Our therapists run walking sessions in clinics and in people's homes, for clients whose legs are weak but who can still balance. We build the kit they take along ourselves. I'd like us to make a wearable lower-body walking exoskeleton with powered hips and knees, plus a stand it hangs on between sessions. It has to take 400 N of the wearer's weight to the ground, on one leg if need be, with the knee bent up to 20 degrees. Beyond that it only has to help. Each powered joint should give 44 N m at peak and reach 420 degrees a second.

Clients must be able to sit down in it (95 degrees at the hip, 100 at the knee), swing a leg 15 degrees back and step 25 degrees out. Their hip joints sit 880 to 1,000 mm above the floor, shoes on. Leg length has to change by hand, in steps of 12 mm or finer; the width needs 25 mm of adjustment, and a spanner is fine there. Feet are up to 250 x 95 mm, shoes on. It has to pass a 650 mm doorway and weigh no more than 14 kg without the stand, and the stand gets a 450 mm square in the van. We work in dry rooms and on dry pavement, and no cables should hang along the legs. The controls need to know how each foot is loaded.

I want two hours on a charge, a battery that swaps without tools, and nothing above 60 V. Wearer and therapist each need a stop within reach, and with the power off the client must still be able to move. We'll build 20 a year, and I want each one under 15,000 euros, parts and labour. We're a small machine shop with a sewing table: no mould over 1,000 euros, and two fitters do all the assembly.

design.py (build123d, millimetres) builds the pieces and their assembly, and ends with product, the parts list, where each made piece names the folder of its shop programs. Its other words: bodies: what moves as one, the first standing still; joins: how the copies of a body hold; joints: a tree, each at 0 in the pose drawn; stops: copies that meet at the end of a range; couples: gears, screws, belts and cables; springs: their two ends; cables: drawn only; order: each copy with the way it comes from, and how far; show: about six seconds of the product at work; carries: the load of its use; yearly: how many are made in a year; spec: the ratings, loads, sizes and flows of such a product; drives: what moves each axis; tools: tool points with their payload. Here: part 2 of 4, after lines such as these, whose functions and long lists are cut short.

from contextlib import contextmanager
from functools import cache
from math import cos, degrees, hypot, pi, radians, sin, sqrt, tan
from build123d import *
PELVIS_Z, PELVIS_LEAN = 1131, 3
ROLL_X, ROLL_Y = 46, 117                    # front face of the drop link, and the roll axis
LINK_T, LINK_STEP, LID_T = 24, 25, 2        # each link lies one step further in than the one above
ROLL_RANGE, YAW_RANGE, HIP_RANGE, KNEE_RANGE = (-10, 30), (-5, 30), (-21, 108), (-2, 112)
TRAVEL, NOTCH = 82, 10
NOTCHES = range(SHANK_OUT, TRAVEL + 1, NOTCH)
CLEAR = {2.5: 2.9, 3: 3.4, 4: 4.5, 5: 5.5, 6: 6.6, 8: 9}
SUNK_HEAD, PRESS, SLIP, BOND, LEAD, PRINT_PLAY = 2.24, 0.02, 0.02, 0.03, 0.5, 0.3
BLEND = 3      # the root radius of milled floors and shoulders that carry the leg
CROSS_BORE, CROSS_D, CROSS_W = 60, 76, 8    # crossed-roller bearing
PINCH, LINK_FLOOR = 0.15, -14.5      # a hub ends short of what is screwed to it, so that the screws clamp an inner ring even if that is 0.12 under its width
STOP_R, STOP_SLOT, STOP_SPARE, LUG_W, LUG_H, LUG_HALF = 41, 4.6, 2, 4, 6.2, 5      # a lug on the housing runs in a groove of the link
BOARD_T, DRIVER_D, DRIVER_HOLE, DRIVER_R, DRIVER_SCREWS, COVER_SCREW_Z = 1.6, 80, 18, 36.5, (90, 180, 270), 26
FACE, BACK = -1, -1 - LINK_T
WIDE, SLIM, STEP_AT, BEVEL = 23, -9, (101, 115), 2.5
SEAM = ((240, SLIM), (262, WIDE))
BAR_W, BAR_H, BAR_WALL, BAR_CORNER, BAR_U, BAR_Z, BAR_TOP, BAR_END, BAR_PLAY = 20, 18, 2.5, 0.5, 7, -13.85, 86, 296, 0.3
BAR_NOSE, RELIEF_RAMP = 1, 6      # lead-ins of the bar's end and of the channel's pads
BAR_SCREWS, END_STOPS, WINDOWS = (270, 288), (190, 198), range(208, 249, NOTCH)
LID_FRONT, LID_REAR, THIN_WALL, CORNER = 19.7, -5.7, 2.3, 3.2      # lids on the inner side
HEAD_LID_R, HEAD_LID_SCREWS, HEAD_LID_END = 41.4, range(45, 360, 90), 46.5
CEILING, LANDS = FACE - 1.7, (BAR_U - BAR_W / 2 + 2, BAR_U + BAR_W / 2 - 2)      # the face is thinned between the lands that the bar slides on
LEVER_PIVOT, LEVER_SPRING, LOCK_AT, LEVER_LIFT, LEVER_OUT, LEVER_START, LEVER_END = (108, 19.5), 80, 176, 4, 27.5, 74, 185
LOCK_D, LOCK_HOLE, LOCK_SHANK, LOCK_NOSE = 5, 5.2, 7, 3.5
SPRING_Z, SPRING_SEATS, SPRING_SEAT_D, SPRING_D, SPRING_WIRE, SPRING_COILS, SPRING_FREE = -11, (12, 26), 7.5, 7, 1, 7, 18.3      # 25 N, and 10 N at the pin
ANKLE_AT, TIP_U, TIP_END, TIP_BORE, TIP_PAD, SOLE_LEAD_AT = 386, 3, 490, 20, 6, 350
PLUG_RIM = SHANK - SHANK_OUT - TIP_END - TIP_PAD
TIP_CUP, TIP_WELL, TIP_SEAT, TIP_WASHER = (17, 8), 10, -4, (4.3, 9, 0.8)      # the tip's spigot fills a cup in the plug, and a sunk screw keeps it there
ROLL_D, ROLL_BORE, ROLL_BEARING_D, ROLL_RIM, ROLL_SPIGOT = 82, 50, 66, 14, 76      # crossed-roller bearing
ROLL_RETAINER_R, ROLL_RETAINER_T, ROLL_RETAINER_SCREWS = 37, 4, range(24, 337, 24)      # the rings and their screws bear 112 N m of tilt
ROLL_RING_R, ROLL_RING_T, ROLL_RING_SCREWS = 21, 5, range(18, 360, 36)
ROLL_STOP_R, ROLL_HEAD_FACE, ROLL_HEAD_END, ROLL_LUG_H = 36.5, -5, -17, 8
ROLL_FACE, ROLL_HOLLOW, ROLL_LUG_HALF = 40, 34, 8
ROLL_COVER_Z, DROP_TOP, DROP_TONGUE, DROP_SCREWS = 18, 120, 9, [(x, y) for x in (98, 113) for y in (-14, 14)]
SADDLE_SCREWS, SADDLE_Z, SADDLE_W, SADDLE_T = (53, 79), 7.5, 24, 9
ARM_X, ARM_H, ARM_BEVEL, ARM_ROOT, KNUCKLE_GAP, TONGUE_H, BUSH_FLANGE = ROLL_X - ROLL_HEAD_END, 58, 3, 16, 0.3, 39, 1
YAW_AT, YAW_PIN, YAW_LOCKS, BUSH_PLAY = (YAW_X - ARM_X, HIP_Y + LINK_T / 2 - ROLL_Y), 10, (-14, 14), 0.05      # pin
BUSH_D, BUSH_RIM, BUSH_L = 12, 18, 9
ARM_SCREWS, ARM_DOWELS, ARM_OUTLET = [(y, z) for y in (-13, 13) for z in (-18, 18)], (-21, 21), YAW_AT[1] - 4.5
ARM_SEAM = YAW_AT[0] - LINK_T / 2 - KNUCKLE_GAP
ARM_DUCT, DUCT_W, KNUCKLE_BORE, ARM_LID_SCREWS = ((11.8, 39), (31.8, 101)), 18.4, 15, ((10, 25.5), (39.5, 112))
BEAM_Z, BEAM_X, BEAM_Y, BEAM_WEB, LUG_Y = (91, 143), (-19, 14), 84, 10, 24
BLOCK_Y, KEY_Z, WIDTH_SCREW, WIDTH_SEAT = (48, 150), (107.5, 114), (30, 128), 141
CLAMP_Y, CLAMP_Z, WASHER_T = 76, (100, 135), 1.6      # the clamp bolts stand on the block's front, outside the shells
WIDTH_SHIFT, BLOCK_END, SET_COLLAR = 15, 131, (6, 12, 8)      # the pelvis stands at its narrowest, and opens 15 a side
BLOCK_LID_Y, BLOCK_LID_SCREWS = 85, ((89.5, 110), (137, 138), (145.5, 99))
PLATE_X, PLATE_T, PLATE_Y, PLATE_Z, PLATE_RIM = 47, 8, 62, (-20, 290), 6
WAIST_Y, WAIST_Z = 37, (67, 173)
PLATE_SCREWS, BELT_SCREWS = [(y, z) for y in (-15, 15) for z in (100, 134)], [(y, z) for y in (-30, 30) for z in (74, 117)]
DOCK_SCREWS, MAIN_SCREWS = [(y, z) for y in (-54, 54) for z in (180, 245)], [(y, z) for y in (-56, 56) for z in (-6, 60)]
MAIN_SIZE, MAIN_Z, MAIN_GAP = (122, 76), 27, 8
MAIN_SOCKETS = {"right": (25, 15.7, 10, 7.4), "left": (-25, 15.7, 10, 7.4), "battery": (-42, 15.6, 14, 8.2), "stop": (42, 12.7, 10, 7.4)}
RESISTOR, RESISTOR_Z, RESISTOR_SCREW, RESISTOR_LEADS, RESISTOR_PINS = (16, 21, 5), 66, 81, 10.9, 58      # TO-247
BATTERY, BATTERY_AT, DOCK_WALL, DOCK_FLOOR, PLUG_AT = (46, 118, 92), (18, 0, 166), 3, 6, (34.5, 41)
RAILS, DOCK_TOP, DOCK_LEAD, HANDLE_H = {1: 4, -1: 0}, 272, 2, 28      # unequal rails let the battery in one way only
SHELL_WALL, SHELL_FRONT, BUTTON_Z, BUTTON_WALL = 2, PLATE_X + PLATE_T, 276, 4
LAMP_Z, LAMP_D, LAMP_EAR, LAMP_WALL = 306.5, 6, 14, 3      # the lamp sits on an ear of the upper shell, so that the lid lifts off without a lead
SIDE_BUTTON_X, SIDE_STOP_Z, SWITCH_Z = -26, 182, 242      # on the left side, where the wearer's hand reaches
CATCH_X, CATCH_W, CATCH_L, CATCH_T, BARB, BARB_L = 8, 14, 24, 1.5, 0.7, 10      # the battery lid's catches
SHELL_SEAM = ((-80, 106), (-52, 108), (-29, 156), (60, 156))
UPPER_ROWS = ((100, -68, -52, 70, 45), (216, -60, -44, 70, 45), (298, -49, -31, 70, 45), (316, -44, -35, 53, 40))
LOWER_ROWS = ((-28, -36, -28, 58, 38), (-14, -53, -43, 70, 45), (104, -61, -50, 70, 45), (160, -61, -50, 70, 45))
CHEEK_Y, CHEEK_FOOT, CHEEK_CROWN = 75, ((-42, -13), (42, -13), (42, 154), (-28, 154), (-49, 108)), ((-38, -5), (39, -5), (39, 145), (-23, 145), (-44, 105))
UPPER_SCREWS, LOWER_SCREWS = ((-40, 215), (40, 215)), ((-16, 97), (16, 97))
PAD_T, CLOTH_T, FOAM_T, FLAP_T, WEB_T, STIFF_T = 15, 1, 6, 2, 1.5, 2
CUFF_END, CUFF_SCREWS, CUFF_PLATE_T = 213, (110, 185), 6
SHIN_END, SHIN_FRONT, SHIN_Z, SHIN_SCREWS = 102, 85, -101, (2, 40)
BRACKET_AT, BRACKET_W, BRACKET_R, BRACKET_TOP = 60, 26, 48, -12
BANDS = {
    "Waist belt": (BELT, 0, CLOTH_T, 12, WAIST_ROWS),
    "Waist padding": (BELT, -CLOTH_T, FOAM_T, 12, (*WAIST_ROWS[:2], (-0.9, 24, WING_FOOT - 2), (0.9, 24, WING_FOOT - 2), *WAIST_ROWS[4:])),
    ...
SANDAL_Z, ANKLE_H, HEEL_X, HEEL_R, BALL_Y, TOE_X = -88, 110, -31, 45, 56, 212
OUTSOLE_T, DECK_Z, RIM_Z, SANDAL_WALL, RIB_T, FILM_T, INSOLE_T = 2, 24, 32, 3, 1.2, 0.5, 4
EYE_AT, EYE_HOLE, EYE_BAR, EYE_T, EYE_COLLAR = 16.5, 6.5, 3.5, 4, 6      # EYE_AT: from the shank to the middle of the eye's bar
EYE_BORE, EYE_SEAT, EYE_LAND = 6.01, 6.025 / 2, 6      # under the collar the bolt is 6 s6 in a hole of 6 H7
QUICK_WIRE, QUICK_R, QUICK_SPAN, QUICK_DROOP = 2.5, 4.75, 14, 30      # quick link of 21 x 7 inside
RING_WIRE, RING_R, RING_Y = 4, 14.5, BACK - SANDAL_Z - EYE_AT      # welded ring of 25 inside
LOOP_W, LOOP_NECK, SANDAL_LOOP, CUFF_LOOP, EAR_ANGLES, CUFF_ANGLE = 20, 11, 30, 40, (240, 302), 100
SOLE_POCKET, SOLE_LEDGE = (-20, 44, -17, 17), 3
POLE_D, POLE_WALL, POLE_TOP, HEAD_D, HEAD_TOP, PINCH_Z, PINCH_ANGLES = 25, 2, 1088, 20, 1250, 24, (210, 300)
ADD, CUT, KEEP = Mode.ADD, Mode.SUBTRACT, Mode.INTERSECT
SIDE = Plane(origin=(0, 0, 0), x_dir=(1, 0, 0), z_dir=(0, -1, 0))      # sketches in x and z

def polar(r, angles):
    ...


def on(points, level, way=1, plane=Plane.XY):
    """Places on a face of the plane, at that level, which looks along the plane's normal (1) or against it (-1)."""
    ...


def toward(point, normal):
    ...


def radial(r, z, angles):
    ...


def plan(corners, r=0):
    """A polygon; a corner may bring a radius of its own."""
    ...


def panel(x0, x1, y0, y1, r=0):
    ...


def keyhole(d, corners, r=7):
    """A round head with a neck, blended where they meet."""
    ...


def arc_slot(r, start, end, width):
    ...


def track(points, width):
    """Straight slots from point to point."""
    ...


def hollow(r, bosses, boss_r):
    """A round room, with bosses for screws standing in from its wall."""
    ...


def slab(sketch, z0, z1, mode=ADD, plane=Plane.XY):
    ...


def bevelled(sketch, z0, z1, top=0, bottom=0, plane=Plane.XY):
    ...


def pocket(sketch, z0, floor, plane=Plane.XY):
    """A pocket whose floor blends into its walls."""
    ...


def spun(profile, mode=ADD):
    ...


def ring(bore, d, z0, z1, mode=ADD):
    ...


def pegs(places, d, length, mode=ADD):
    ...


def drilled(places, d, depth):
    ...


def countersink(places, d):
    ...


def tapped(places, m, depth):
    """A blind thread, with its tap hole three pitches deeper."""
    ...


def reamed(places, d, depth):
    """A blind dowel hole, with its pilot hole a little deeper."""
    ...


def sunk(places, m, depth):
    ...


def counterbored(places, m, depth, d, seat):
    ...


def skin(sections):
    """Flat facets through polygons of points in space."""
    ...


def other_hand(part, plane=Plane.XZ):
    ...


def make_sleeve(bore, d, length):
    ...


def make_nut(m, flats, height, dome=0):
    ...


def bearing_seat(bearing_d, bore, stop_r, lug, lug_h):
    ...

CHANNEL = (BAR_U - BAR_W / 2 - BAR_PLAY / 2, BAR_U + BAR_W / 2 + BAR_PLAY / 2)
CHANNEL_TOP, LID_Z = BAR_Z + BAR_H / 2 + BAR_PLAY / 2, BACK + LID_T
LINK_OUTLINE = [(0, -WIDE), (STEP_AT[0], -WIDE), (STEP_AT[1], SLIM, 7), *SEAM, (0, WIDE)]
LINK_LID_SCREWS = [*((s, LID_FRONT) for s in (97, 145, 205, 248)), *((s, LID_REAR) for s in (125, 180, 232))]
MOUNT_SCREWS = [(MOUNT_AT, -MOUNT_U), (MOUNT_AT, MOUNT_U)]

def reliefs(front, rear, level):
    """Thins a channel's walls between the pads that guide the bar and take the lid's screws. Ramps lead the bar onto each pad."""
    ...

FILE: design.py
@cache
def make_right_link_lid():
    with BuildPart() as part:
        slab(plan([(HEAD_LID_END, -WIDE), *LINK_OUTLINE[1:-1], (HEAD_LID_END, WIDE)]), BACK, LID_Z)
        sunk(on(LINK_LID_SCREWS, BACK, -1), 2.5, LID_T)
        drilled(on(MOUNT_SCREWS, BACK, -1), CLEAR[4], LID_T)
    return part.part


def make_left_link_lid():
    return other_hand(make_right_link_lid())


BAR_TICKS = [WINDOWS[-1] - k for k in NOTCHES if WINDOWS[-1] - k > END_STOPS[1] + 5]


def make_box_tube():
    with BuildPart() as part:
        slab(panel(-BAR_W / 2, BAR_W / 2, -BAR_H / 2, BAR_H / 2, BAR_CORNER), BAR_TOP, BAR_END, plane=Plane.YZ)
        slab(panel(BAR_WALL - BAR_W / 2, BAR_W / 2 - BAR_WALL, BAR_WALL - BAR_H / 2, BAR_H / 2 - BAR_WALL), BAR_TOP, BAR_END, CUT, Plane.YZ)
    return part.part


@cache
def make_inner_bar():
    """A box tube, about its own middle line. The leg hangs on the upper edge of a lock hole; only the front wall has them."""
    with BuildPart() as part:
        add(make_box_tube())
        for way in (1, -1):
            slab(plan([(BAR_TOP, way * BAR_W / 2), (BAR_TOP + BAR_NOSE, way * BAR_W / 2), (BAR_TOP, way * (BAR_W / 2 - BAR_NOSE))]), -BAR_H, BAR_H, CUT)
        slab(track([(END_STOPS[0] - TRAVEL + 0.3, 0), (END_STOPS[1] + 1, 0)], 4.6), 0, BAR_H, CUT)
        drilled(on([(LOCK_AT + (LOCK_HOLE - LOCK_D) / 2 - k, 0) for k in NOTCHES], -BAR_W / 2, -1, SIDE), LOCK_HOLE, BAR_WALL)
        drilled(on([(s, 0) for s in BAR_SCREWS], BAR_W / 2, plane=SIDE), CLEAR[3], BAR_W)
        for s in BAR_TICKS:
            slab(track([(s, -5), (s, 5)], 1.3), BAR_H / 2 - 0.3, BAR_H, CUT)
    return part.part


def make_left_inner_bar():
    return other_hand(make_inner_bar())


@cache
def make_right_lock_lever():
    rise = (LEVER_PIVOT[0] - LEVER_START) * tan(radians(LEVER_LIFT)) + 0.02
    waist = [(LEVER_PIVOT[0] + 3, WIDE), (LEVER_PIVOT[0] + 9, LEVER_OUT - THIN_WALL, 7), (LOCK_AT - 12, LEVER_OUT - THIN_WALL, 7), (LOCK_AT - 6, WIDE)]
    with BuildPart() as part:
        slab(plan([(68, LEVER_OUT, 1), (68, 24, 2), (84, 8, 4), (LEVER_END - 7, 8, 4), (LEVER_END, 15, 4), (LEVER_END, LEVER_OUT)]), FACE + 0.1, FACE + 2.1)
        slab(plan([(LEVER_START, LEVER_OUT), (LEVER_START, WIDE + rise), (LEVER_PIVOT[0], WIDE), *waist, (LEVER_END, WIDE), (LEVER_END, LEVER_OUT)]), -19, FACE + 0.1)
        drilled(on([LEVER_PIVOT], FACE + 2.1), 4.1, 2)
        drilled([toward((LOCK_AT, LEVER_OUT, BAR_Z), (0, 1, 0))], LOCK_D + BOND, 5)
        drilled([toward((LEVER_SPRING, WIDE, SPRING_Z), (0, -1, 0))], SPRING_SEAT_D, SPRING_SEATS[1] - WIDE)
    return part.part


def make_left_lock_lever():
    return other_hand(make_right_lock_lever())


LOCK_REACH = LEVER_OUT - BAR_U - BAR_W / 2
LOCK_PROFILE = [(0, 0), (LOCK_D / 2 - 0.3, 0), (LOCK_D / 2, 0.3), (LOCK_D / 2, LEVER_OUT - WIDE), (LOCK_SHANK / 2, LEVER_OUT - WIDE), (LOCK_SHANK / 2, LOCK_REACH), (LOCK_D / 2, LOCK_REACH),
                (LOCK_D / 2, LOCK_REACH + LOCK_NOSE - 0.8), (LOCK_D / 2 - 0.8, LOCK_REACH + LOCK_NOSE), (0, LOCK_REACH + LOCK_NOSE)]


def make_lock_pin():
    """Its nose drops into the inner bar, and its shoulder presses the bar against the channel."""
    with BuildPart() as part:
        spun(LOCK_PROFILE)
    return part.part


def make_lever_screw():
    with BuildPart() as part:
        spun([(0, -5), (1.5, -5), (1.5, 0), (2, 0), (2, 2.2), (3.5, 2.2), (3.5, 3), (3, 3.5), (0, 3.5)])
        with BuildSketch(Plane.XY.offset(3.5)):
            RegularPolygon(1, 6, major_radius=False)
        extrude(amount=-1.8, mode=CUT)
    return part.part


def make_lever_spring():
    return make_sleeve(SPRING_D - 2 * SPRING_WIRE, SPRING_D, SPRING_SEATS[1] - SPRING_SEATS[0])


TIP_HALF, SHANK_LID_END = LINK_T / 2, 379
SHANK_OUTLINE = [SEAM[0], (TIP_END, SLIM), (TIP_END, TIP_U + TIP_HALF), (382, TIP_U + TIP_HALF, 10), (362, WIDE), SEAM[1]]
SHANK_LID_SCREWS = [(279, LID_FRONT), (345, LID_FRONT), (252, LID_REAR), (305, LID_REAR), (360, LID_REAR)]


@cache
def make_right_lower_shank():
    front = [toward((s, WIDE, BAR_Z), (0, 1, 0)) for s in BAR_SCREWS]
    facets = [(230, TIP_U - 30), (390, TIP_U - 30), (408, SLIM, 7), (TIP_END + 9, SLIM), (TIP_END + 9, TIP_U + TIP_HALF), (408, TIP_U + TIP_HALF, 7), (390, TIP_U + 30), (230, TIP_U + 30)]
    with BuildPart() as part:
        add(bevelled(plan(SHANK_OUTLINE), BACK, FACE, BEVEL, LID_T))
        add(bevelled(plan(facets), BACK, FACE, 5, 5), mode=KEEP)
        slab(panel(230, SHANK_LID_END + PRINT_PLAY, -20, 30), BACK, LID_Z, CUT)
        slab(plan([(230, CHANNEL[0]), (377, CHANNEL[0], CORNER), (377, 13.5, CORNER), (368, CHANNEL[1], CORNER), (230, CHANNEL[1])]), BACK, CHANNEL_TOP, CUT)
        slab(panel(SEAM[1][0], 370, *LANDS, CORNER), BACK, CEILING, CUT)
        reliefs([(BAR_END, 340)], [(310, 344)], BACK)
        tapped(on(SHANK_LID_SCREWS, LID_Z, -1), 2.5, 6)
        sunk(front, 3, 8)
        drilled([place * Pos(0, 0, -20) for place in front], 3, 12)
        drilled([toward((SOLE_LEAD_AT, SLIM, BAR_Z), (0, -1, 0))], 6.2, 8)
        drilled(on([(ANKLE_AT, TIP_U)], FACE), EYE_BORE, LINK_T)
        drilled([toward((TIP_END, TIP_U, FACE - TIP_HALF), (1, 0, 0))], TIP_BORE, TIP_END - ANKLE_AT - 24)
    return part.part


def make_left_lower_shank():
    return other_hand(make_right_lower_shank())


@cache
def make_right_shank_lid():
    with BuildPart() as part:
        slab(plan([SEAM[0], (SHANK_LID_END, SLIM), (SHANK_LID_END, 16.2), (362, WIDE), SEAM[1]]), BACK, LID_Z)
        sunk(on(SHANK_LID_SCREWS, BACK, -1), 2.5, LID_T)
    return part.part


def make_left_shank_lid():
    return other_hand(make_right_shank_lid())


PLUG_END, CUP_FLOOR = -14, PLUG_RIM - TIP_CUP[1]
PLUG_PROFILE = [(0, PLUG_END), (TIP_BORE / 2 - BOND - LEAD, PLUG_END), (TIP_BORE / 2 - BOND, PLUG_END + LEAD), (TIP_BORE / 2 - BOND, 0), (11.5, 0), (11.5, PLUG_RIM),
                (TIP_CUP[0] / 2, PLUG_RIM), (TIP_CUP[0] / 2, CUP_FLOOR), (0, CUP_FLOOR)]


def make_tip_plug():
    with BuildPart() as part:
        spun(PLUG_PROFILE)
        drilled(on([(0, 0)], CUP_FLOOR), 4, CUP_FLOOR - PLUG_END)
    return part.part


def make_ground_tip():
    """The cup takes the scuffing, and the rounded tread rolls over as the shank leans. It is changed by its screw."""
    (d, depth), hole = TIP_CUP, CLEAR[4] / 2
    with BuildPart() as part:
        spun([(hole, -depth), (d / 2 - 1, -depth), (d / 2, 1 - depth), (d / 2, 0), (TIP_HALF, 0), (TIP_HALF, TIP_PAD, 3), (TIP_WELL / 2 + 0.3, TIP_PAD, 0.5), (TIP_WELL / 2, TIP_SEAT), (hole, TIP_SEAT)])
    return part.part


ANKLE_THREAD, EYE_HOLE_AT = 9, EYE_AT - EYE_BAR / 2 - EYE_HOLE / 2
EYE_R, EYE_END = EYE_HOLE / 2 + EYE_BAR, EYE_AT + EYE_BAR / 2
ANKLE_PROFILE = [(0, -EYE_END), (EYE_R - 3.5, -EYE_END), (EYE_R, 3.5 - EYE_END), (EYE_R, 0), (EYE_SEAT, 0), (EYE_SEAT, EYE_LAND), (3, EYE_LAND + 1), (3, 31.3), (2.4, 31.9), (0, 31.9)]


def make_ankle_pin():
    """An eye bolt with a collar. Its nut draws it into a tight seat, which keeps the eye from turning."""
    with BuildPart() as part:
        spun(ANKLE_PROFILE)
        for way in (1, -1):
            slab(panel(-EYE_R, EYE_R, way * EYE_T / 2, way * EYE_R), -EYE_END, -EYE_COLLAR, CUT)
            mouth = [toward((0, way * EYE_T / 2, -EYE_HOLE_AT), (0, way, 0))]
            drilled(mouth, EYE_HOLE, EYE_T)
            countersink(mouth, EYE_HOLE + 1.6)
    return part.part


def make_quick_link():
    """It lies along x from the middle of one bow. Its nut is shut, and one with it"""
    with BuildPart() as part:
        with BuildSketch(mode=Mode.PRIVATE) as way:
            SlotCenterPoint((QUICK_SPAN / 2, 0), (0, 0), 2 * QUICK_R)
        with BuildSketch(Plane.YZ.offset(QUICK_SPAN / 2)):
            with Locations((QUICK_R, 0)):
                Circle(QUICK_WIRE / 2)
        sweep(path=way.sketch.wire())
        with BuildSketch(Plane.YZ.offset(QUICK_SPAN / 2)):
            with Locations((QUICK_R, 0)):
                RegularPolygon(2, 6, major_radius=False, rotation=30)
        extrude(amount=4, both=True)
    return part.part


def make_ankle_ring():
    with BuildPart() as part:
        Torus(RING_R, RING_WIRE / 2)
    return part.part


def loop_outline(length):
    """A loop seen flat, along x from the middle of its fold in the ring."""
    reach, narrow, wide = RING_WIRE / 2 + WEB_T + 1, LOOP_NECK / 2, LOOP_W / 2
    return plan([(-reach, -narrow), (0, -narrow), (length, -wide), (length + reach, -wide), (length + reach, wide), (length, wide), (0, narrow), (-reach, narrow)])


def webbing_loop(length):
    """Webbing, gathered where it goes through the ring. Its ends are lapped and bar-tacked; here they meet"""
    with BuildPart() as part:
        slab(track([(0, 0), (length, 0)], RING_WIRE + 2 * WEB_T), -LOOP_W, LOOP_W, plane=SIDE)
        slab(track([(0, 0), (length, 0)], RING_WIRE), -LOOP_W, LOOP_W, CUT, SIDE)
        slab(loop_outline(length), -LOOP_W, LOOP_W, KEEP)
    return part.part


def make_sandal_loop():
    return webbing_loop(SANDAL_LOOP)


def make_cuff_loop():
    return webbing_loop(CUFF_LOOP)


PLATE_LID_SCREWS = [(s, u) for s, u in LINK_LID_SCREWS if CUFF_SCREWS[0] < s < CUFF_END]


@cache
def make_cuff_plate():
    """Four countersunk screws round the cuff pass its push straight into the link's walls."""
    outline = [(54, -22, 4), (76, -22, 4), (92, SLIM, 8), (CUFF_END - 3, SLIM, 4), (CUFF_END - 3, WIDE, 4), (54, WIDE, 4)]
    with BuildPart() as part:
        slab(plan(outline), BACK - CUFF_PLATE_T, BACK)
        for window in (track([(124, 8), (173, 8)], 15), track([(68, 0), (96, 7)], 14)):
            slab(window, BACK - CUFF_PLATE_T, BACK, CUT)
        drilled(on([*MOUNT_SCREWS, *((s, 0) for s in CUFF_SCREWS)], BACK), 4, CUFF_PLATE_T)
        sunk(on(PLATE_LID_SCREWS, BACK - CUFF_PLATE_T, -1), 2.5, CUFF_PLATE_T)
    return part.part


def make_left_cuff_plate():
    return other_hand(make_cuff_plate())


BRACKET_TAIL, BRACKET_TAB, BLOCK_SCREWS = -21, 11, [(BRACKET_AT - 6.5, 32), (BRACKET_AT + 6.5, 32)]
ACROSS = Plane(origin=(0, 0, 0), x_dir=(0, 0, 1), z_dir=(0, 1, 0))      # sketches in z and x


def bracket_tab():
    """The bracket's front leg with its upright, in z and x."""
    near, far, bend = BRACKET_AT - BRACKET_W / 2, BRACKET_AT + BRACKET_W / 2, BACK - CUFF_PLATE_T - BRACKET_R
    return [(bend, far), (SHIN_Z - BRACKET_TAB, far, 5), (SHIN_Z - BRACKET_TAB, BRACKET_TOP, 3), (SHIN_Z + BRACKET_TAB - 2, BRACKET_TOP, 3), (SHIN_Z + BRACKET_TAB + 4, near, 6), (bend, near)]


@cache
def make_right_shin_bracket():
    t, bend = CUFF_PLATE_T, BACK - CUFF_PLATE_T - BRACKET_R
    with BuildPart() as part:
        slab(plan([(BRACKET_TAIL, BACK), (SHIN_FRONT + t, BACK, BRACKET_R + t), (SHIN_FRONT + t, bend - 1), (SHIN_FRONT, bend - 1), (SHIN_FRONT, BACK - t, BRACKET_R), (BRACKET_TAIL, BACK - t)]),
             BRACKET_AT - BRACKET_W / 2, BRACKET_AT + BRACKET_W / 2, plane=Plane.YZ)
        slab(plan(bracket_tab()), SHIN_FRONT, SHIN_FRONT + t, plane=ACROSS)
        drilled(on([*MOUNT_SCREWS, *BLOCK_SCREWS], BACK), 4, t)
        drilled(on([(SHIN_Z, s) for s in SHIN_SCREWS], SHIN_FRONT + t, plane=ACROSS), 4, t)
    return part.part


def make_left_shin_bracket():
    return other_hand(make_right_shin_bracket())


def make_bracket_block():
    """Bears on the link's front edge, so that the shin's push does not twist the bracket. About its screws."""
    half = BLOCK_SCREWS[0][1] - WIDE
    with BuildPart() as part:
        add(bevelled(panel(-BRACKET_W / 2, BRACKET_W / 2, -half, half, 2), 0, 19, 1))
        sunk(on([(s - BRACKET_AT, 0) for s, u in BLOCK_SCREWS], 19), 4, 19)
    return part.part


# ---------------------------------------------------------------- roll joint and hip arm
def make_drop_link():
    side = [(DROP_TOP + 9, 2 * WIDE), (BEAM_Z[0] - BLEND, 2 * WIDE), (BEAM_Z[0] - BLEND, WIDE - BLEND, CORNER), (DROP_TOP - BLEND, WIDE - BLEND, 1)]
    rebate = [*side, *((c[0], -c[1], *c[2:]) for c in reversed(side))]
    with BuildPart() as part:
        add(bevelled(keyhole(ROLL_D, [(0, -WIDE), (DROP_TOP, -WIDE, 3.5), (DROP_TOP, WIDE, 3.5), (0, WIDE)], 24), 0, LINK_T, 2))
        ring(ROLL_SPIGOT, ROLL_D + 1, ROLL_RIM, LINK_T, CUT)
        ring(0, ROLL_SPIGOT, LINK_T - 2, LINK_T, CUT)
        bearing_seat(ROLL_BEARING_D, ROLL_BEARING_D - 5, ROLL_STOP_R, (-ROLL_LUG_HALF, ROLL_LUG_HALF), ROLL_LUG_H)
        tapped(on(polar(ROLL_RETAINER_R, ROLL_RETAINER_SCREWS), 0, -1), 3, 7)
        slab(hollow(ROLL_SPIGOT / 2 - 2, polar(ROLL_SPIGOT / 2 - 2, DRIVER_SCREWS), 5) & panel(-ROLL_D, -5, -ROLL_D, ROLL_D), CROSS_W + 2, LINK_T, CUT)      # the half toward the neck stays solid
        pocket(panel(BEAM_Z[0] - BLEND, DROP_TOP + 9, -2 * WIDE, 2 * WIDE), 0, DROP_TONGUE)
        slab(plan(rebate), 0, DROP_TONGUE + BLEND, CUT)      # clears the blends in the side block
        slab(panel(SADDLE_SCREWS[0] - 7, SADDLE_SCREWS[1] + 7, -SADDLE_W / 2 - 0.1, SADDLE_W / 2 + 0.1, CORNER), SADDLE_Z - SADDLE_T / 2, LINK_T, CUT)
        slab(panel(80, DROP_TOP + 1, -5, 5), DROP_TONGUE + 6, LINK_T, CUT)
        tapped(on(DROP_SCREWS, DROP_TONGUE, -1), 5, 8.5)
        for way in (1, -1):
            sunk([toward((x, way * WIDE, SADDLE_Z), (0, way, 0)) for x in SADDLE_SCREWS], 3, WIDE - SADDLE_W / 2)
        tapped(radial(ROLL_SPIGOT / 2, ROLL_COVER_Z, DRIVER_SCREWS), 2.5, 4.5)
    return part.part


def make_cable_saddle():
    """The harness is tied to it, so that a pull does not reach the plugs. The tie is left out"""
    with BuildPart() as part:
        low, high = SADDLE_Z - SADDLE_T / 2, SADDLE_Z + SADDLE_T / 2
        slab(panel(SADDLE_SCREWS[0] - 6, SADDLE_SCREWS[1] + 6, -SADDLE_W / 2, SADDLE_W / 2, 3), low, high)
        slab(panel(SADDLE_SCREWS[0] + 5, SADDLE_SCREWS[1] - 5, -7, 7, CORNER), low, high, CUT)
        for way in (1, -1):
            tapped([toward((x, way * SADDLE_W / 2, SADDLE_Z), (0, way, 0)) for x in SADDLE_SCREWS], 3, 7)
    return part.part


ROLL_HEAD_TOP = CROSS_W - PINCH
ROLL_HEAD_PROFILE = [(ROLL_HOLLOW / 2, ROLL_HEAD_END), (ROLL_D / 2 - 1.5, ROLL_HEAD_END), (ROLL_D / 2, ROLL_HEAD_END + 1.5), (ROLL_D / 2, ROLL_HEAD_FACE), (27.3, ROLL_HEAD_FACE), (27.3, 0),
                     (ROLL_BORE / 2, 0), (ROLL_BORE / 2, ROLL_HEAD_TOP - LEAD), (ROLL_BORE / 2 - LEAD, ROLL_HEAD_TOP), (ROLL_HOLLOW / 2 + LEAD, ROLL_HEAD_TOP), (ROLL_HOLLOW / 2, ROLL_HEAD_TOP - LEAD)]


def make_roll_head():
    """One stop groove serves the right side, and the other, with the head turned over, the left."""
    spare = degrees((STOP_SLOT - LUG_W) / 2 / ROLL_STOP_R) - ROLL_LUG_HALF
    with BuildPart() as part:
        spun(ROLL_HEAD_PROFILE)
        low, high = -ROLL_RANGE[1] + spare, -ROLL_RANGE[0] - spare
        for start, end in ((low, high), (180 - low, 180 - high)):
            slab(arc_slot(ROLL_STOP_R, start, end, STOP_SLOT), -ROLL_LUG_H - 0.5, ROLL_HEAD_FACE, CUT)
        for start, end in ((38, 142), (238, 302)):
            slab(arc_slot(33.2, start, end, 11), ROLL_HEAD_END + 2.5, ROLL_HEAD_FACE, CUT)
        tapped(on(polar(ROLL_RING_R, ROLL_RING_SCREWS), ROLL_HEAD_TOP), 4, 8.5)
        tapped(on([(z, y) for y, z in ARM_SCREWS], ROLL_HEAD_END, -1), 5, 11.5)
        reamed(on([(z, 0) for z in ARM_DOWELS], ROLL_HEAD_END, -1), 4 - PRESS, 6)
    return part.part


def make_roll_ring():
    with BuildPart() as part:
        ring(ROLL_HOLLOW - 4, 54.6, 0, ROLL_RING_T)
        drilled(on(polar(ROLL_RING_R, ROLL_RING_SCREWS), ROLL_RING_T), CLEAR[4], ROLL_RING_T)
    return part.part


def arm_lid_outline(play=0):
    duct, ears = track(ARM_DUCT, DUCT_W - 2 * play), [track([end, screw], 9.2 - 2 * play) for end, screw in zip(ARM_DUCT, ARM_LID_SCREWS)]
    with BuildSketch() as sketch:
        add([duct, *ears])
    return sketch.sketch


@cache
def make_left_hip_arm():
    (x, y), r, h = YAW_AT, LINK_T / 2, ARM_H / 2
    gap = TONGUE_H / 2 + BUSH_PLAY + BUSH_FLANGE
    outline = plan([(0, -27), (0, 42, 7), (26.5, y + r, 24), (x + r, y + r, r - 0.01), (x + r, y - r, r - 0.01), (44, y - r, 7), (ARM_ROOT, 13.5, 12), (ARM_ROOT, -27, 5)])
    with BuildPart() as part:
        add(bevelled(outline, -h, h, ARM_BEVEL, LID_T))
        slab(panel(ARM_SEAM, x + r + 1, y - 2 * r, y + 2 * r), -gap, gap, CUT)
        slab(track([(ARM_SEAM, y - r - 2), (ARM_SEAM, y + r + 2)], 1.3), h - 0.3, h, CUT)      # the knuckle's rear seam runs on over the top
        slab(track(ARM_DUCT, DUCT_W), -h, h - ARM_BEVEL, CUT)
        slab(arm_lid_outline(), -h, LID_T - h, CUT)
        tapped(on(ARM_LID_SCREWS, LID_T - h, -1), 2.5, 6)
        drilled(on([YAW_AT], h), BUSH_D - PRESS, ARM_H)
        counterbored(on(ARM_SCREWS, ARM_ROOT + 4, plane=Plane.YZ), 5, ARM_ROOT + 4, 9.5, 10)
        reamed(on([(0, z) for z in ARM_DOWELS], 0, -1, Plane.YZ), 4.03, 5)
        slab(track([(-12, 0), (27, 0)], 23), 0, ARM_ROOT - 3, CUT, Plane.YZ)      # cable way
        drilled(on([(ARM_OUTLET, 0)], x - r, plane=Plane.YZ), 12, 14)
    return part.part


def make_right_hip_arm():
    return other_hand(make_left_hip_arm())


@cache
def make_left_arm_lid():
    with BuildPart() as part:
        slab(arm_lid_outline(PRINT_PLAY), -ARM_H / 2, LID_T - ARM_H / 2)
        sunk(on(ARM_LID_SCREWS, -ARM_H / 2, -1), 2.5, LID_T)
    return part.part

def make_right_arm_lid():
    return other_hand(make_left_arm_lid())


# ---------------------------------------------------------------- pack
SOCKET_AT = Rot(0, -PELVIS_LEAN, 0) * Pos(0, 0, HEAD_TOP - PELVIS_Z)      # the end of the stand's head, in the pelvis
SOCKET_PINCH = SOCKET_AT * Pos(0, 0, -18) * Rot(0, -90, 0)
BLOCK_OUTLINE = [(BLOCK_Y[0], BEAM_Z[0]), (BLOCK_Y[1], BEAM_Z[0], 4), (BLOCK_Y[1], BEAM_Z[1], 4), (BLOCK_Y[0], BEAM_Z[1])]


def both_sides(side):
    return [*side, *((-c[0], *c[1:]) for c in reversed(side))]


def make_cross_member():
    """Its web carries each leg's pitch moment, as a twist, from the clamp bolts to the lug."""
    (back, front), (low, high), wall, lug_wall = BEAM_X, BEAM_Z, 2.5, 4
    rear = [(13, 122), (13, 107, 6.5), (22, 107), (22, low + wall, 6.5), (BEAM_Y - wall, low + wall, 6.5), (BEAM_Y - wall, high - wall, 6.5)]
    lug = [(10, low + lug_wall, 4.2), (10, 105.5), (LUG_Y - lug_wall, 105.5, 4.2), (LUG_Y - lug_wall, 121, 4.2), (10, 121), (10, high - lug_wall, 4.2)]
    with BuildPart() as part:
        add(bevelled(panel(-BEAM_Y, BEAM_Y, low, high, 2), back, front, 0, 1, Plane.YZ))
        slab(plan(both_sides([(LUG_Y, PLATE_X), (LUG_Y, front, BLEND), (LUG_Y + BLEND + 1, front), (LUG_Y + BLEND + 1, front - 1)])), -high, -low, plane=Plane(origin=(0, 0, 0), x_dir=(0, 1, 0), z_dir=(0, 0, -1)))
        for way in (1, -1):
            slab(panel(way * BLOCK_Y[0], way * BEAM_Y, KEY_Z[0] + 0.05, KEY_Z[1] - 0.05), front, front + 1.5, plane=Plane.YZ)
        slab(plan(both_sides(lug)), front + BLEND, PLATE_X, CUT, Plane.YZ)
        slab(plan(both_sides(rear)), back, front - BEAM_WEB, CUT, Plane.YZ)
        slab(panel(-7, 7, low + 3, low + 16, 3), back - 6, back, plane=Plane.YZ)
        for way in (1, -1):
            drilled([toward((WIDTH_SCREW[0], way * LUG_Y, WIDTH_SCREW[1]), (0, way, 0))], 6, LUG_Y - 10)
            drilled(on([(way * CLAMP_Y, z) for z in CLAMP_Z], front, plane=Plane.YZ), 6, BEAM_WEB)
        tapped(on(PLATE_SCREWS, PLATE_X, plane=Plane.YZ), 5, 9.5)
        tapped(on(LOWER_SCREWS, back, -1, Plane.YZ), 4, 9)
        drilled([SOCKET_AT], HEAD_D, 35)      # the stand's socket
        drilled([SOCKET_PINCH * Pos(0, 0, 22)], 6, 14)
    return part.part


@cache
def make_left_side_block():
    """Solid between the drop link's seat and the clamp bolts, where the leg's pitch moment twists it. All behind its lid is"""
    back, (low, high), floor = BEAM_X[1], BEAM_Z, ROLL_X - DROP_TONGUE
    with BuildPart() as part:
        add(bevelled(plan(BLOCK_OUTLINE), back, ROLL_X, 2, 0, Plane.YZ))
        slab(panel(BLOCK_LID_Y, BLOCK_Y[1], low, high), back, back + LID_T, CUT, Plane.YZ)
        slab(panel(BLOCK_Y[0], BLOCK_LID_Y + 1, *KEY_Z), back, back + LID_T, CUT, Plane.YZ)
        pocket(panel(ROLL_Y - WIDE - 0.1, ROLL_Y + WIDE + 0.1, low - 9, DROP_TOP + 1, 4.2), back, floor, Plane.YZ)
        slab(panel(ROLL_Y - 9, BLOCK_END, low + 9, high - 3, 4.2), back, floor, CUT, Plane.YZ)      # for the width screw's collar
        pocket(panel(BLOCK_Y[0] - 9, BEAM_Y - 3, 117, high - 3, 4.2), back, floor, Plane.YZ)
        pocket(panel(BEAM_Y - 12, ROLL_Y, 123, 133), back, back + 11, Plane.YZ)      # cable way
        for z in CLAMP_Z:
            slab(track([(CLAMP_Y - WIDTH_SHIFT, z), (CLAMP_Y, z)], CLEAR[6]), back, ROLL_X, CUT, Plane.YZ)
        sunk(on([(ROLL_Y + y, z) for z, y in DROP_SCREWS], ROLL_X, plane=Plane.YZ), 5, DROP_TONGUE)
        tapped(on(BLOCK_LID_SCREWS, back + LID_T, -1, Plane.YZ), 2.5, 6)
        end = [toward((WIDTH_SCREW[0], BLOCK_Y[1], WIDTH_SCREW[1]), (0, 1, 0))]
        counterbored(end, 6, BLOCK_Y[1] - CLAMP_Y, 15, BLOCK_Y[1] - WIDTH_SEAT)
    return part.part


def make_right_side_block():
    return other_hand(make_left_side_block())


@cache
def make_left_block_lid():
    with BuildPart() as part:
        slab(plan([(BLOCK_LID_Y + PRINT_PLAY, BEAM_Z[0]), *BLOCK_OUTLINE[1:3], (BLOCK_LID_Y + PRINT_PLAY, BEAM_Z[1])]), BEAM_X[1], BEAM_X[1] + LID_T, plane=Plane.YZ)
        sunk(on(BLOCK_LID_SCREWS, BEAM_X[1], -1, Plane.YZ), 2.5, LID_T)
    return part.part


def make_right_block_lid():
    return other_hand(make_left_block_lid())


def make_back_plate():
    """Its spine passes the hip drives' torque to the wearer's back, and takes the brake resistor's heat. The rims carry only the board, the dock and the pad."""
    front, (low, high), rim = PLATE_X + PLATE_T, PLATE_Z, PLATE_Y - PLATE_RIM
    outline = [(PLATE_Y, low), (PLATE_Y, WAIST_Z[0]), (WAIST_Y + 11, WAIST_Z[0]), (WAIST_Y, WAIST_Z[0] + 22), (WAIST_Y, WAIST_Z[1]), (PLATE_Y, WAIST_Z[1]), (PLATE_Y, high)]
    lower = [(6, low + 9), (50, low + 9), (50, 0), (rim, 6), (rim, 46), (46, WAIST_Z[0] - 13), (30, WAIST_Z[0] - 13)]
    upper = [(23, WAIST_Z[1] + 12), (46, WAIST_Z[1] + 12), (rim, 192), (rim, 235), (48, 241), (48, 249), (rim, 255), (rim, high - PLATE_RIM), (5, high - PLATE_RIM)]
    with BuildPart() as part:
        slab(plan(both_sides(outline), 8), PLATE_X, front, plane=Plane.YZ)
        for way in (1, -1):
            for window in (lower, upper):
                slab(plan([(way * y, z) for y, z in window], 5), PLATE_X, front, CUT, Plane.YZ)
        for points, d in ((PLATE_SCREWS, CLEAR[5]), (BELT_SCREWS, CLEAR[4]), ([*MAIN_SCREWS, (0, RESISTOR_SCREW)], 3)):
            drilled(on(points, front, plane=Plane.YZ), d, PLATE_T)
        sunk(on(DOCK_SCREWS, front, plane=Plane.YZ), 3, PLATE_T)
    return part.part


MAIN_HOLES = [(-y, z - MAIN_Z) for y, z in MAIN_SCREWS]
MAIN_PEGS = [(MAIN_SOCKETS[key][0] + x, MAIN_SIZE[1] / 2 - 4.7) for key, pegs in (("right", (-2.35, 2.35)), ("left", (-2.35, 2.35)), ("stop", (0,))) for x in pegs]      # Micro-Fit 3.0
MAIN_POLES = [(MAIN_SOCKETS["battery"][0] + x, MAIN_SIZE[1] / 2 - 16.5) for x in (-3.6, 3.6)]      # XT60
RESISTOR_POLES = [(way * RESISTOR_LEADS / 2, RESISTOR_PINS - MAIN_Z) for way in (-1, 1)]


def make_main_board():
    with BuildPart() as part:
        slab(panel(-MAIN_SIZE[0] / 2, MAIN_SIZE[0] / 2, -MAIN_SIZE[1] / 2, MAIN_SIZE[1] / 2, 3), 0, BOARD_T)
        for points, d in ((MAIN_HOLES, 3.2), (MAIN_PEGS, 3), (MAIN_POLES, 2.7), (RESISTOR_POLES, 1.5)):
            drilled(on(points, BOARD_T), d, BOARD_T)
    return part.part


def make_brake_resistor():
    """In the main board's frame: it lies on the back plate, and its leads are bent up into the board."""
    (w, length, t), low = RESISTOR, RESISTOR_Z - MAIN_Z
    with BuildPart() as part:
        slab(panel(-w / 2, w / 2, low, low + length), -MAIN_GAP, t - MAIN_GAP)
        for x, y in RESISTOR_POLES:
            slab(panel(x - 0.6, x + 0.6, y - 0.3, low), 2.2 - MAIN_GAP, 2.8 - MAIN_GAP)
            slab(panel(x - 0.6, x + 0.6, y - 0.3, y + 0.3), 2.8 - MAIN_GAP, BOARD_T + 1)
        drilled(on([(0, RESISTOR_SCREW - MAIN_Z)], t - MAIN_GAP), 3.6, t)
    return part.part


def make_battery():
    top = BATTERY[2] + HANDLE_H
    with BuildPart() as part:
        slab(panel(-BATTERY[0] / 2, BATTERY[0] / 2, -BATTERY[1] / 2, BATTERY[1] / 2, 5), 0, BATTERY[2])
        for way, x in RAILS.items():
            slab(panel(x - 3, x + 3, way * (BATTERY[1] / 2 - 2), way * BATTERY[1]), 0, BATTERY[2], CUT)
        with BuildSketch(mode=Mode.PRIVATE) as handle:
            add(plan([(-42, BATTERY[2]), (42, BATTERY[2]), (42, top, 10), (-42, top, 10)]))
            add(plan([(-37, BATTERY[2]), (37, BATTERY[2]), (37, top - 5, 6), (-37, top - 5, 6)]), mode=CUT)
        slab(handle.sketch, -4, 4, plane=Plane.YZ)
    return part.part


DOCK_BACK, DOCK_Y, BATTERY_TOP = BATTERY_AT[0] - BATTERY[0] / 2 - PRINT_PLAY, BATTERY[1] / 2 + PRINT_PLAY, BATTERY_AT[2] + BATTERY[2]
DOCK_FRONT, DOCK_POST = 2 * BATTERY_AT[0] - DOCK_BACK, DOCK_BACK - DOCK_WALL - 7


def make_battery_dock():
    """The battery finds a funnel and two rails, slides down them onto its contacts, and a sprung tab hooks over it."""
    floor, outer, mouth = BATTERY_AT[2], DOCK_BACK - DOCK_WALL, DOCK_TOP - 2 * DOCK_LEAD
    well = lambda z, flare: Plane.XY.offset(z) * panel(DOCK_BACK - flare, DOCK_FRONT + flare, -DOCK_Y - flare, DOCK_Y + flare, 3 + flare)
    hook = [(DOCK_BACK, BATTERY_TOP + PRINT_PLAY), (DOCK_BACK + 1.8, BATTERY_TOP + PRINT_PLAY), (DOCK_BACK + 1.8, BATTERY_TOP + 1), (DOCK_BACK, BATTERY_TOP + 7)]
    thumb = [(DOCK_BACK, mouth), (outer, BATTERY_TOP + HANDLE_H + 4), (outer - DOCK_WALL, BATTERY_TOP + HANDLE_H + 4), (outer, mouth)]
    with BuildPart() as part:
        slab(panel(outer, PLATE_X, -DOCK_Y - DOCK_WALL, DOCK_Y + DOCK_WALL, 3), floor - DOCK_FLOOR, DOCK_TOP)
        loft([well(floor, 0), well(mouth, 0), well(DOCK_TOP, DOCK_LEAD)], ruled=True, mode=CUT)
        slab(panel(4, 26, -46, 46, 5), floor - DOCK_FLOOR, floor, CUT)
        slab(panel(-48, 48, 174, DOCK_TOP + 9, 8), 30, PLATE_X, CUT, Plane.YZ)
        slab(panel(-29, 29, mouth - 20, DOCK_TOP), outer, DOCK_BACK, CUT, Plane.YZ)
        for way, x in RAILS.items():
            rail = lambda z, lead: Plane.XY.offset(z) * panel(BATTERY_AT[0] + x - 2.7 + lead, BATTERY_AT[0] + x + 2.7 - lead, way * (DOCK_Y - 2 + lead), way * (DOCK_Y + DOCK_WALL))
            loft([rail(floor, 0), rail(mouth, 0), rail(DOCK_TOP, DOCK_LEAD)], ruled=True)
            for window in (panel(way * 12, way * 29, 215, DOCK_TOP + 4, 3), panel(way * 12, way * 50, 172, 202, 3)):
                slab(window, outer, DOCK_BACK, CUT, Plane.YZ)
            for start in (0, 27):
                slab(panel(start, start + 10, 174, mouth - 8, 3), way * (DOCK_Y - 1), way * (DOCK_Y + DOCK_WALL), CUT, SIDE)
        slab(plan([(outer, mouth - 20), (DOCK_BACK, mouth - 20), *hook, *thumb]), -12, 12, plane=SIDE)
        slab(panel(PLUG_AT[0] - 5.2, PLUG_AT[0] + 5.2, PLUG_AT[1] - 10.2, PLUG_AT[1] + 10.2), floor - DOCK_FLOOR, floor, CUT)
        pegs(on(UPPER_SCREWS, DOCK_POST, -1, Plane.YZ), 11, 8)
        drilled(on(UPPER_SCREWS, DOCK_POST, -1, Plane.YZ), 5, 8)
        drilled(on(DOCK_SCREWS, PLATE_X, plane=Plane.YZ), 4, 4.6)      # blind, so that no screw reaches the battery
    return part.part


def make_battery_contact():
    with BuildPart() as part:
        slab(panel(-5, 5, -10, 10), -12, 0)
        slab(panel(-7, 7, -12, 12), -DOCK_FLOOR - 2, -DOCK_FLOOR)
    return part.part


def make_stop_button():
    with BuildPart() as part:
        spun([(0, -24), (7, -24), (7, -9), (8, -9), (8, 0), (9.5, 0), (9.5, 1.5), (5, 1.5), (5, 3.5), (9, 3.5), (9, 8, 3), (0, 8)])
    return part.part


def make_power_switch():
    with BuildPart() as part:
        spun([(0, -24), (7, -24), (7, -9), (8, -9), (8, 0), (9.5, 0), (9, 1.5), (6.5, 1.5), (6.5, 1), (0, 1)])
    return part.part


def make_status_lamp():
    with BuildPart() as part:
        spun([(0, -14), (2.4, -14), (2.4, -8), (LAMP_D / 2, -8), (LAMP_D / 2, 0), (4, 0), (4, 1.5), (2.5, 1.5), (2.5, 5.5, 2.4), (0, 5.5)])
    return part.part


def make_button_nut():
    return make_nut(16, 19, 3)


def shell_body(rows, inset=0, top=0, bottom=0):
    front = SHELL_FRONT + (1 if inset else 0)
    sections = []
    for k, (z, back, edge, half, back_half) in enumerate(rows):
        z += bottom if k == 0 else top if k == len(rows) - 1 else 0
        side = [(back + inset, back_half - inset / 2), (edge + inset / 2, half - inset), (SHELL_FRONT - 7, half - inset), (front, half - inset - 4)]
        sections.append([(x, y, z) for x, y in side] + [(x, -y, z) for x, y in reversed(side)])
    return skin(sections)


def above_seam(lift):
    return plan([*((x, z + lift) for x, z in SHELL_SEAM), (SHELL_SEAM[-1][0], 340), (SHELL_SEAM[0][0], 340)])


def back_of(rows, z):
    """A place on a shell's back, looking out of it."""
    a, b = next((a, b) for a, b in zip(rows, rows[1:]) if a[0] <= z <= b[0])
    slope = (b[1] - a[1]) / (b[0] - a[0])
    return toward((a[1] + slope * (z - a[0]), 0, z), (-1, 0, slope))


def shell_screws(points, seat, body):
    """Deep wells from the back, for screws that reach the frame."""
    with BuildPart() as wells:
        pegs(on(points, seat, plane=Plane.YZ), 12.6, 70)
        add(body, mode=KEEP)
    add(wells.part)
    drilled(on(points, seat - 3, plane=Plane.YZ), 8.6, 70)
    drilled(on(points, seat, plane=Plane.YZ), CLEAR[4], 4)


HATCH_Z, SHELL_Y = UPPER_ROWS[2][0], UPPER_ROWS[2][3]      # the pack's top comes off at its crease
SIDE_BUTTONS = [toward((SIDE_BUTTON_X, SHELL_Y, z), (0, 1, 0)) for z in (SIDE_STOP_Z, SWITCH_Z)]


LAMP_SEAT = back_of(UPPER_ROWS, LAMP_Z)


def lamp_ear():
    """Seen from the side, it carries on the lid's back."""
    corners = [(LAMP_SEAT * Pos(0, 0, -depth)).position for depth in (0, LAMP_WALL)]
    slope = (UPPER_ROWS[3][1] - UPPER_ROWS[2][1]) / (UPPER_ROWS[3][0] - HATCH_Z)
    outer, inner = ([(p.X + slope * (z - p.Z), z) for z in (HATCH_Z, LAMP_Z + 5.5)] for p in corners)
    return plan([(outer[0][0], HATCH_Z - 6), *outer, *reversed(inner)])


def barb(way):
    """A ramp leads it in, and a square ledge holds."""
    y, low = SHELL_Y - SHELL_WALL, HATCH_Z - CATCH_L
    return plan([(way * (y - 1), low), (way * (y - PRINT_PLAY), low), (way * (y + BARB), low + 3), (way * (y + BARB), low + BARB_L), (way * (y - 1), low + BARB_L)])


def make_upper_shell():
    rows = UPPER_ROWS[:3]
    with BuildPart() as room:
        add(shell_body(rows, SHELL_WALL))
        slab(above_seam(SHELL_WALL), -90, 90, KEEP, SIDE)
    with BuildPart() as part:
        add(shell_body(rows))
        slab(above_seam(0), -90, 90, KEEP, SIDE)
        add(room.part, mode=CUT)
        slab(plan([(-55, -43), (-44, -65), (60, -65), (60, 65), (-44, 65), (-55, 43)]), 100, 160, CUT)
        shell_screws(UPPER_SCREWS, DOCK_POST, shell_body(rows, 1))
        for place in (back_of(rows, BUTTON_Z), *SIDE_BUTTONS):
            pegs([place * Pos(0, 0, -1)], 26, BUTTON_WALL - 1)
            drilled([place], 16 + PRINT_PLAY, BUTTON_WALL)
        slab(panel(-90, 90, -90, 90), HATCH_Z, HATCH_Z + 9, CUT)
        slab(lamp_ear(), -LAMP_EAR / 2, LAMP_EAR / 2, plane=SIDE)
        drilled([LAMP_SEAT], LAMP_D + PRINT_PLAY, LAMP_WALL + 1)
        notch = panel(CATCH_X - CATCH_W / 2 - PRINT_PLAY, CATCH_X + CATCH_W / 2 + PRINT_PLAY, HATCH_Z - CATCH_L - 2, HATCH_Z - CATCH_L + BARB_L + PRINT_PLAY)
        slab(notch, -SHELL_Y, SHELL_Y - SHELL_WALL + BARB + 0.2, CUT, SIDE)      # a window on the left, and a blind pocket on the right
    return part.part


def make_battery_lid():
    """A finger presses its left catch and it tilts off; the battery lifts out by its handle to be charged."""
    rows, y = UPPER_ROWS[2:], SHELL_Y - SHELL_WALL - PRINT_PLAY
    with BuildPart() as part:
        add(shell_body(rows))
        add(shell_body(rows, 1.5 * SHELL_WALL + PRINT_PLAY, top=-SHELL_WALL), mode=CUT)
        for way in (1, -1):
            for x, w, length in ((CATCH_X, CATCH_W, CATCH_L), (-20, 12, 4), (34, 12, 4)):
                slab(panel(x - w / 2, x + w / 2, way * (y - CATCH_T), way * y), HATCH_Z - length, HATCH_Z + 2)
            slab(barb(way), CATCH_X - CATCH_W / 2, CATCH_X + CATCH_W / 2, plane=Plane.YZ)
        slab(panel(-LAMP_EAR / 2 - PRINT_PLAY, LAMP_EAR / 2 + PRINT_PLAY, HATCH_Z - 1, LAMP_Z + 5.5 + PRINT_PLAY), -60, -35, CUT, Plane.YZ)
    return part.part


def make_lower_shell():
    cheek = lambda way, y0, y1, shrink: skin([[(x + shrink * (1 if x < 0 else -1), way * y, z + shrink * (1 if z < 0 else -1)) for x, z in points] for points, y in ((CHEEK_FOOT, y0), (CHEEK_CROWN, y1))])
    with BuildPart() as part:
        add(shell_body(LOWER_ROWS))
        for way in (1, -1):
            add(cheek(way, LOWER_ROWS[1][3] - 0.5, CHEEK_Y, 0))
        slab(above_seam(-0.5), -90, 90, CUT, SIDE)
        add(shell_body(LOWER_ROWS, SHELL_WALL, top=1, bottom=SHELL_WALL), mode=CUT)
        for way in (1, -1):
            add(cheek(way, LOWER_ROWS[1][3] - 3, CHEEK_Y - SHELL_WALL, 2), mode=CUT)
        slab(panel(BEAM_X[0] - 0.5, 60, BEAM_Z[0] - 0.5, BEAM_Z[1] + 0.5, 1), -90, 90, CUT, SIDE)
        slab(track([(1.5, 0), (60, 0)], HEAD_D + 2), -30, -20, CUT)
        for y in range(-30, 31, 12):      # vents
            slab(track([(y, 2), (y, 72)], 3), -70, -45, CUT, Plane.YZ)
        drilled([SOCKET_PINCH * Pos(0, 0, 60)], 6, 10)
        shell_screws(LOWER_SCREWS, BEAM_X[0], shell_body(LOWER_ROWS, 1))
    return part.part


# ---------------------------------------------------------------- harness
def ring_parts(shape, offset):
    """Lengths of the straights and corners of half a ring, from the start of its first straight, and their radius."""
    a, b, r = shape
    return [a, pi / 2 * (r + offset), b, pi / 2 * (r + offset)], r + offset


def ring_run(shape, offset, place):
    """How far along the ring a place lies: whole numbers are the middles of straights and corners in turn."""
    lengths, k = ring_parts(shape, offset)[0], int((place + 0.5) // 1)
    return k // 4 * sum(lengths) + sum(lengths[:k % 4]) + (place + 0.5 - k) * lengths[k % 4] - lengths[0] / 2


def ring_point(shape, offset, run):
    """The point and the outward normal so far along the ring."""
    lengths, r = ring_parts(shape, offset)
    laps, rest = divmod(run + lengths[0] / 2, sum(lengths))
    point, turn = Vector(-shape[0] / 2, -shape[1] / 2 - r), 0
    for k, length in enumerate(lengths):
        step = max(0, min(rest, length))
        end = turn + (step / r if k % 2 else 0)
        point += Vector(sin(end) - sin(turn), cos(turn) - cos(end)) * r if k % 2 else Vector(cos(turn), sin(turn)) * step
        turn, rest = end, rest - length
    flip = -1 if laps % 2 else 1
    return point * flip, Vector(sin(turn), -cos(turn)) * flip


def band_pattern(name):
    """The flat pattern of a band: runs along its middle layer, each with its bottom and top."""
    shape, offset, t, corner, rows = BANDS[name]
    rows = [(ring_run(shape, offset - t / 2, p), low, high) for p, low, high in rows]
    start, end = rows[0][0], rows[-1][0]
    count = max(24, round((end - start) / 7))
    rounds = [corner * (1 - cos(radians(a))) for a in (0, 20, 32, 44, 56, 68, 80)]
    runs = [start + x for x in rounds] + [start + corner + (end - start - 2 * corner) * k / count for k in range(count + 1)] + [end - x for x in reversed(rounds)]
    pattern = []
    for run in runs:
        a, b = next((a, b) for a, b in zip(rows, rows[1:]) if run <= b[0] + 1e-6)
        ease = (1 - cos(pi * (run - a[0]) / (b[0] - a[0]))) / 2
        drop = corner * max(0, 1 - min(run - start, end - run) / corner) ** 2 * 0.7
        pattern.append((run, a[1] + (b[1] - a[1]) * ease + drop, a[2] + (b[2] - a[2]) * ease - drop))
    return pattern


def band_holes(name):
    """Screw holes in a cuff and its stiffener, and holes for the key in its padding: across, height, diameter."""
    points = {"Belt": BELT_SCREWS, "Waist": BELT_SCREWS, "Thigh": [(0, CUFF_END - s) for s in CUFF_SCREWS], "Shin": [(0, SHIN_END - s) for s in SHIN_SCREWS]}
    kind, _, piece = name.partition(" ")
    return [(x, z, 8 if piece == "padding" else CLEAR[4]) for x, z in points[kind]] if piece in ("stiffener", "cuff", "belt", "padding") else []


@cache
def make_band(name):
    """Flat stock, cut to its pattern and rolled round its ring."""
    shape, offset, t = BANDS[name][:3]
    pattern = band_pattern(name)
    frames = [ring_point(shape, offset - t / 2, row[0]) for row in pattern]
    rails = [Edge.make_spline([p + n * out + Vector(0, 0, row[edge]) for (p, n), row in zip(frames, pattern)], parameters=[row[0] for row in pattern])
             for out, edge in ((t / 2, 1), (t / 2, 2), (-t / 2, 2), (-t / 2, 1))]
    faces = [Face.make_surface_from_curves(a, b) for a, b in zip(rails, rails[1:] + rails[:1])]
    faces += [Face(Wire.make_polygon([rail @ end for rail in rails])) for end in (0, 1)]
    with BuildPart() as part:
        add(Solid(Shell(faces)).fix())
        for x, z, d in band_holes(name):
            drilled(on([(x, z)], shape[1] / 2 + shape[2] + offset + 1, plane=SIDE), d, t + 3)
    return part.part


def make_waist_belt():
    return make_band("Waist belt")


def make_waist_padding():
    return make_band("Waist padding")


def make_thigh_padding():
    return make_band("Thigh padding")


def make_shin_padding():
    return make_band("Shin padding")


def make_belt_flap():
    return make_band("Belt flap")


def make_belt_pocket():
    return make_band("Belt pocket")


def make_belt_strap():
    return make_band("Belt strap")


def make_belt_stiffener():
    return make_band("Belt stiffener")


def make_thigh_cuff():
    return make_band("Thigh cuff")


def make_thigh_flap():
    return make_band("Thigh flap")


def make_thigh_strap():
    return make_band("Thigh strap")


def make_thigh_stiffener():
    return make_band("Thigh stiffener")


def make_shin_cuff():
    return make_band("Shin cuff")


def make_shin_strap():
    return make_band("Shin strap")


def make_shin_stiffener():
    return make_band("Shin stiffener")


def make_ankle_pad():
    return make_band("Ankle pad")


def make_ankle_strap():
    return make_band("Ankle strap")


def make_right_back_wing():
    return make_band("Back wing")


def make_left_back_wing():
    return other_hand(make_band("Back wing"), Plane.YZ)


def make_right_upper_strap():
    return make_band("Upper strap")


def make_left_upper_strap():
    return other_hand(make_band("Upper strap"), Plane.YZ)


def make_back_pad():
    front = PLATE_X + PLATE_T
    with BuildPart() as part:
        slab(plan([(-60, -24, 28), (60, -24, 28), (66, 250, 60), (52, 326, 34), (-52, 326, 34), (-66, 250, 60)]), front, front + PAD_T, plane=Plane.YZ)
        drilled(on(PLATE_SCREWS + BELT_SCREWS, front + PAD_T, plane=Plane.YZ), 14.5, PAD_T)
    return part.part


def make_spine_pad():
    back = PLATE_X + PLATE_T + PAD_T
    with BuildPart() as part:
        slab(plan([(-12, 168), (12, 168), (19, 304), (-19, 304)], 8), back, back + FOAM_T + 2, plane=Plane.YZ)
    return part.part


def make_buckle(webbing):
    """A buckle on z = 0, along x. It is shut, and its halves are one"""
    half, length = webbing / 2 + 3.5, webbing / 4 + 15
    with BuildPart() as part:
        add(bevelled(panel(-length, length, -half, half, 3), 0, 9, 1.5))
        for way in (1, -1):
            slab(track([(way * (length - 5), -webbing / 2 + 1.5), (way * (length - 5), webbing / 2 - 1.5)], 3), 0, 9, CUT)
            slab(plan([(-11, way * (half + 1)), (-7, way * (half - 6)), (1, way * (half - 6)), (5, way * (half + 1))]), 6, 9, CUT)
        slab(panel(7, 8, -half, half), 7.5, 9, CUT)
    return part.part


# ---------------------------------------------------------------- sandal
def sole_outline(inset=0):
    heel, ball = HEEL_R - inset, BALL_Y - inset
    side = [(HEEL_X - heel, heel, heel - 0.01), (40, heel, 80), (96, ball, 50), (160, ball, 50), (TOE_X - inset, ball - 12, 32 - inset)]
    return plan([*side, *((x, -y, r) for x, y, r in reversed(side))])


def make_outsole():
    with BuildPart() as part:
        slab(sole_outline(), 0, OUTSOLE_T)
    return part.part


def make_insole():
    with BuildPart() as part:
        slab(sole_outline(SANDAL_WALL + 0.5), 0, INSOLE_T)
    return part.part


def make_sensor_film():
    with BuildPart() as part:
        slab(panel(-50, 180, -5, 5), 0, FILM_T)
        slab(panel(120, 130, -28, 28), 0, FILM_T)
        pegs(on([(-48, 0), (125, -28), (125, 28), (180, 0)], FILM_T), 26, FILM_T)
    return part.part


def sole_pocket(spread=0):
    x0, x1, y0, y1 = SOLE_POCKET
    return panel(x0 - spread, x1 + spread, y0 - spread, y1 + spread, 2 + spread)


def make_sole_lid():
    """It carries the heel over the board's pocket. The film's tail goes down through its notch."""
    with BuildPart() as part:
        slab(sole_pocket(SOLE_LEDGE - PRINT_PLAY), 0, LID_T)
        slab(panel(SOLE_POCKET[1] - 2.5, SOLE_POCKET[1] + 9, -4, 4, 1), 0, LID_T, CUT)
    return part.part
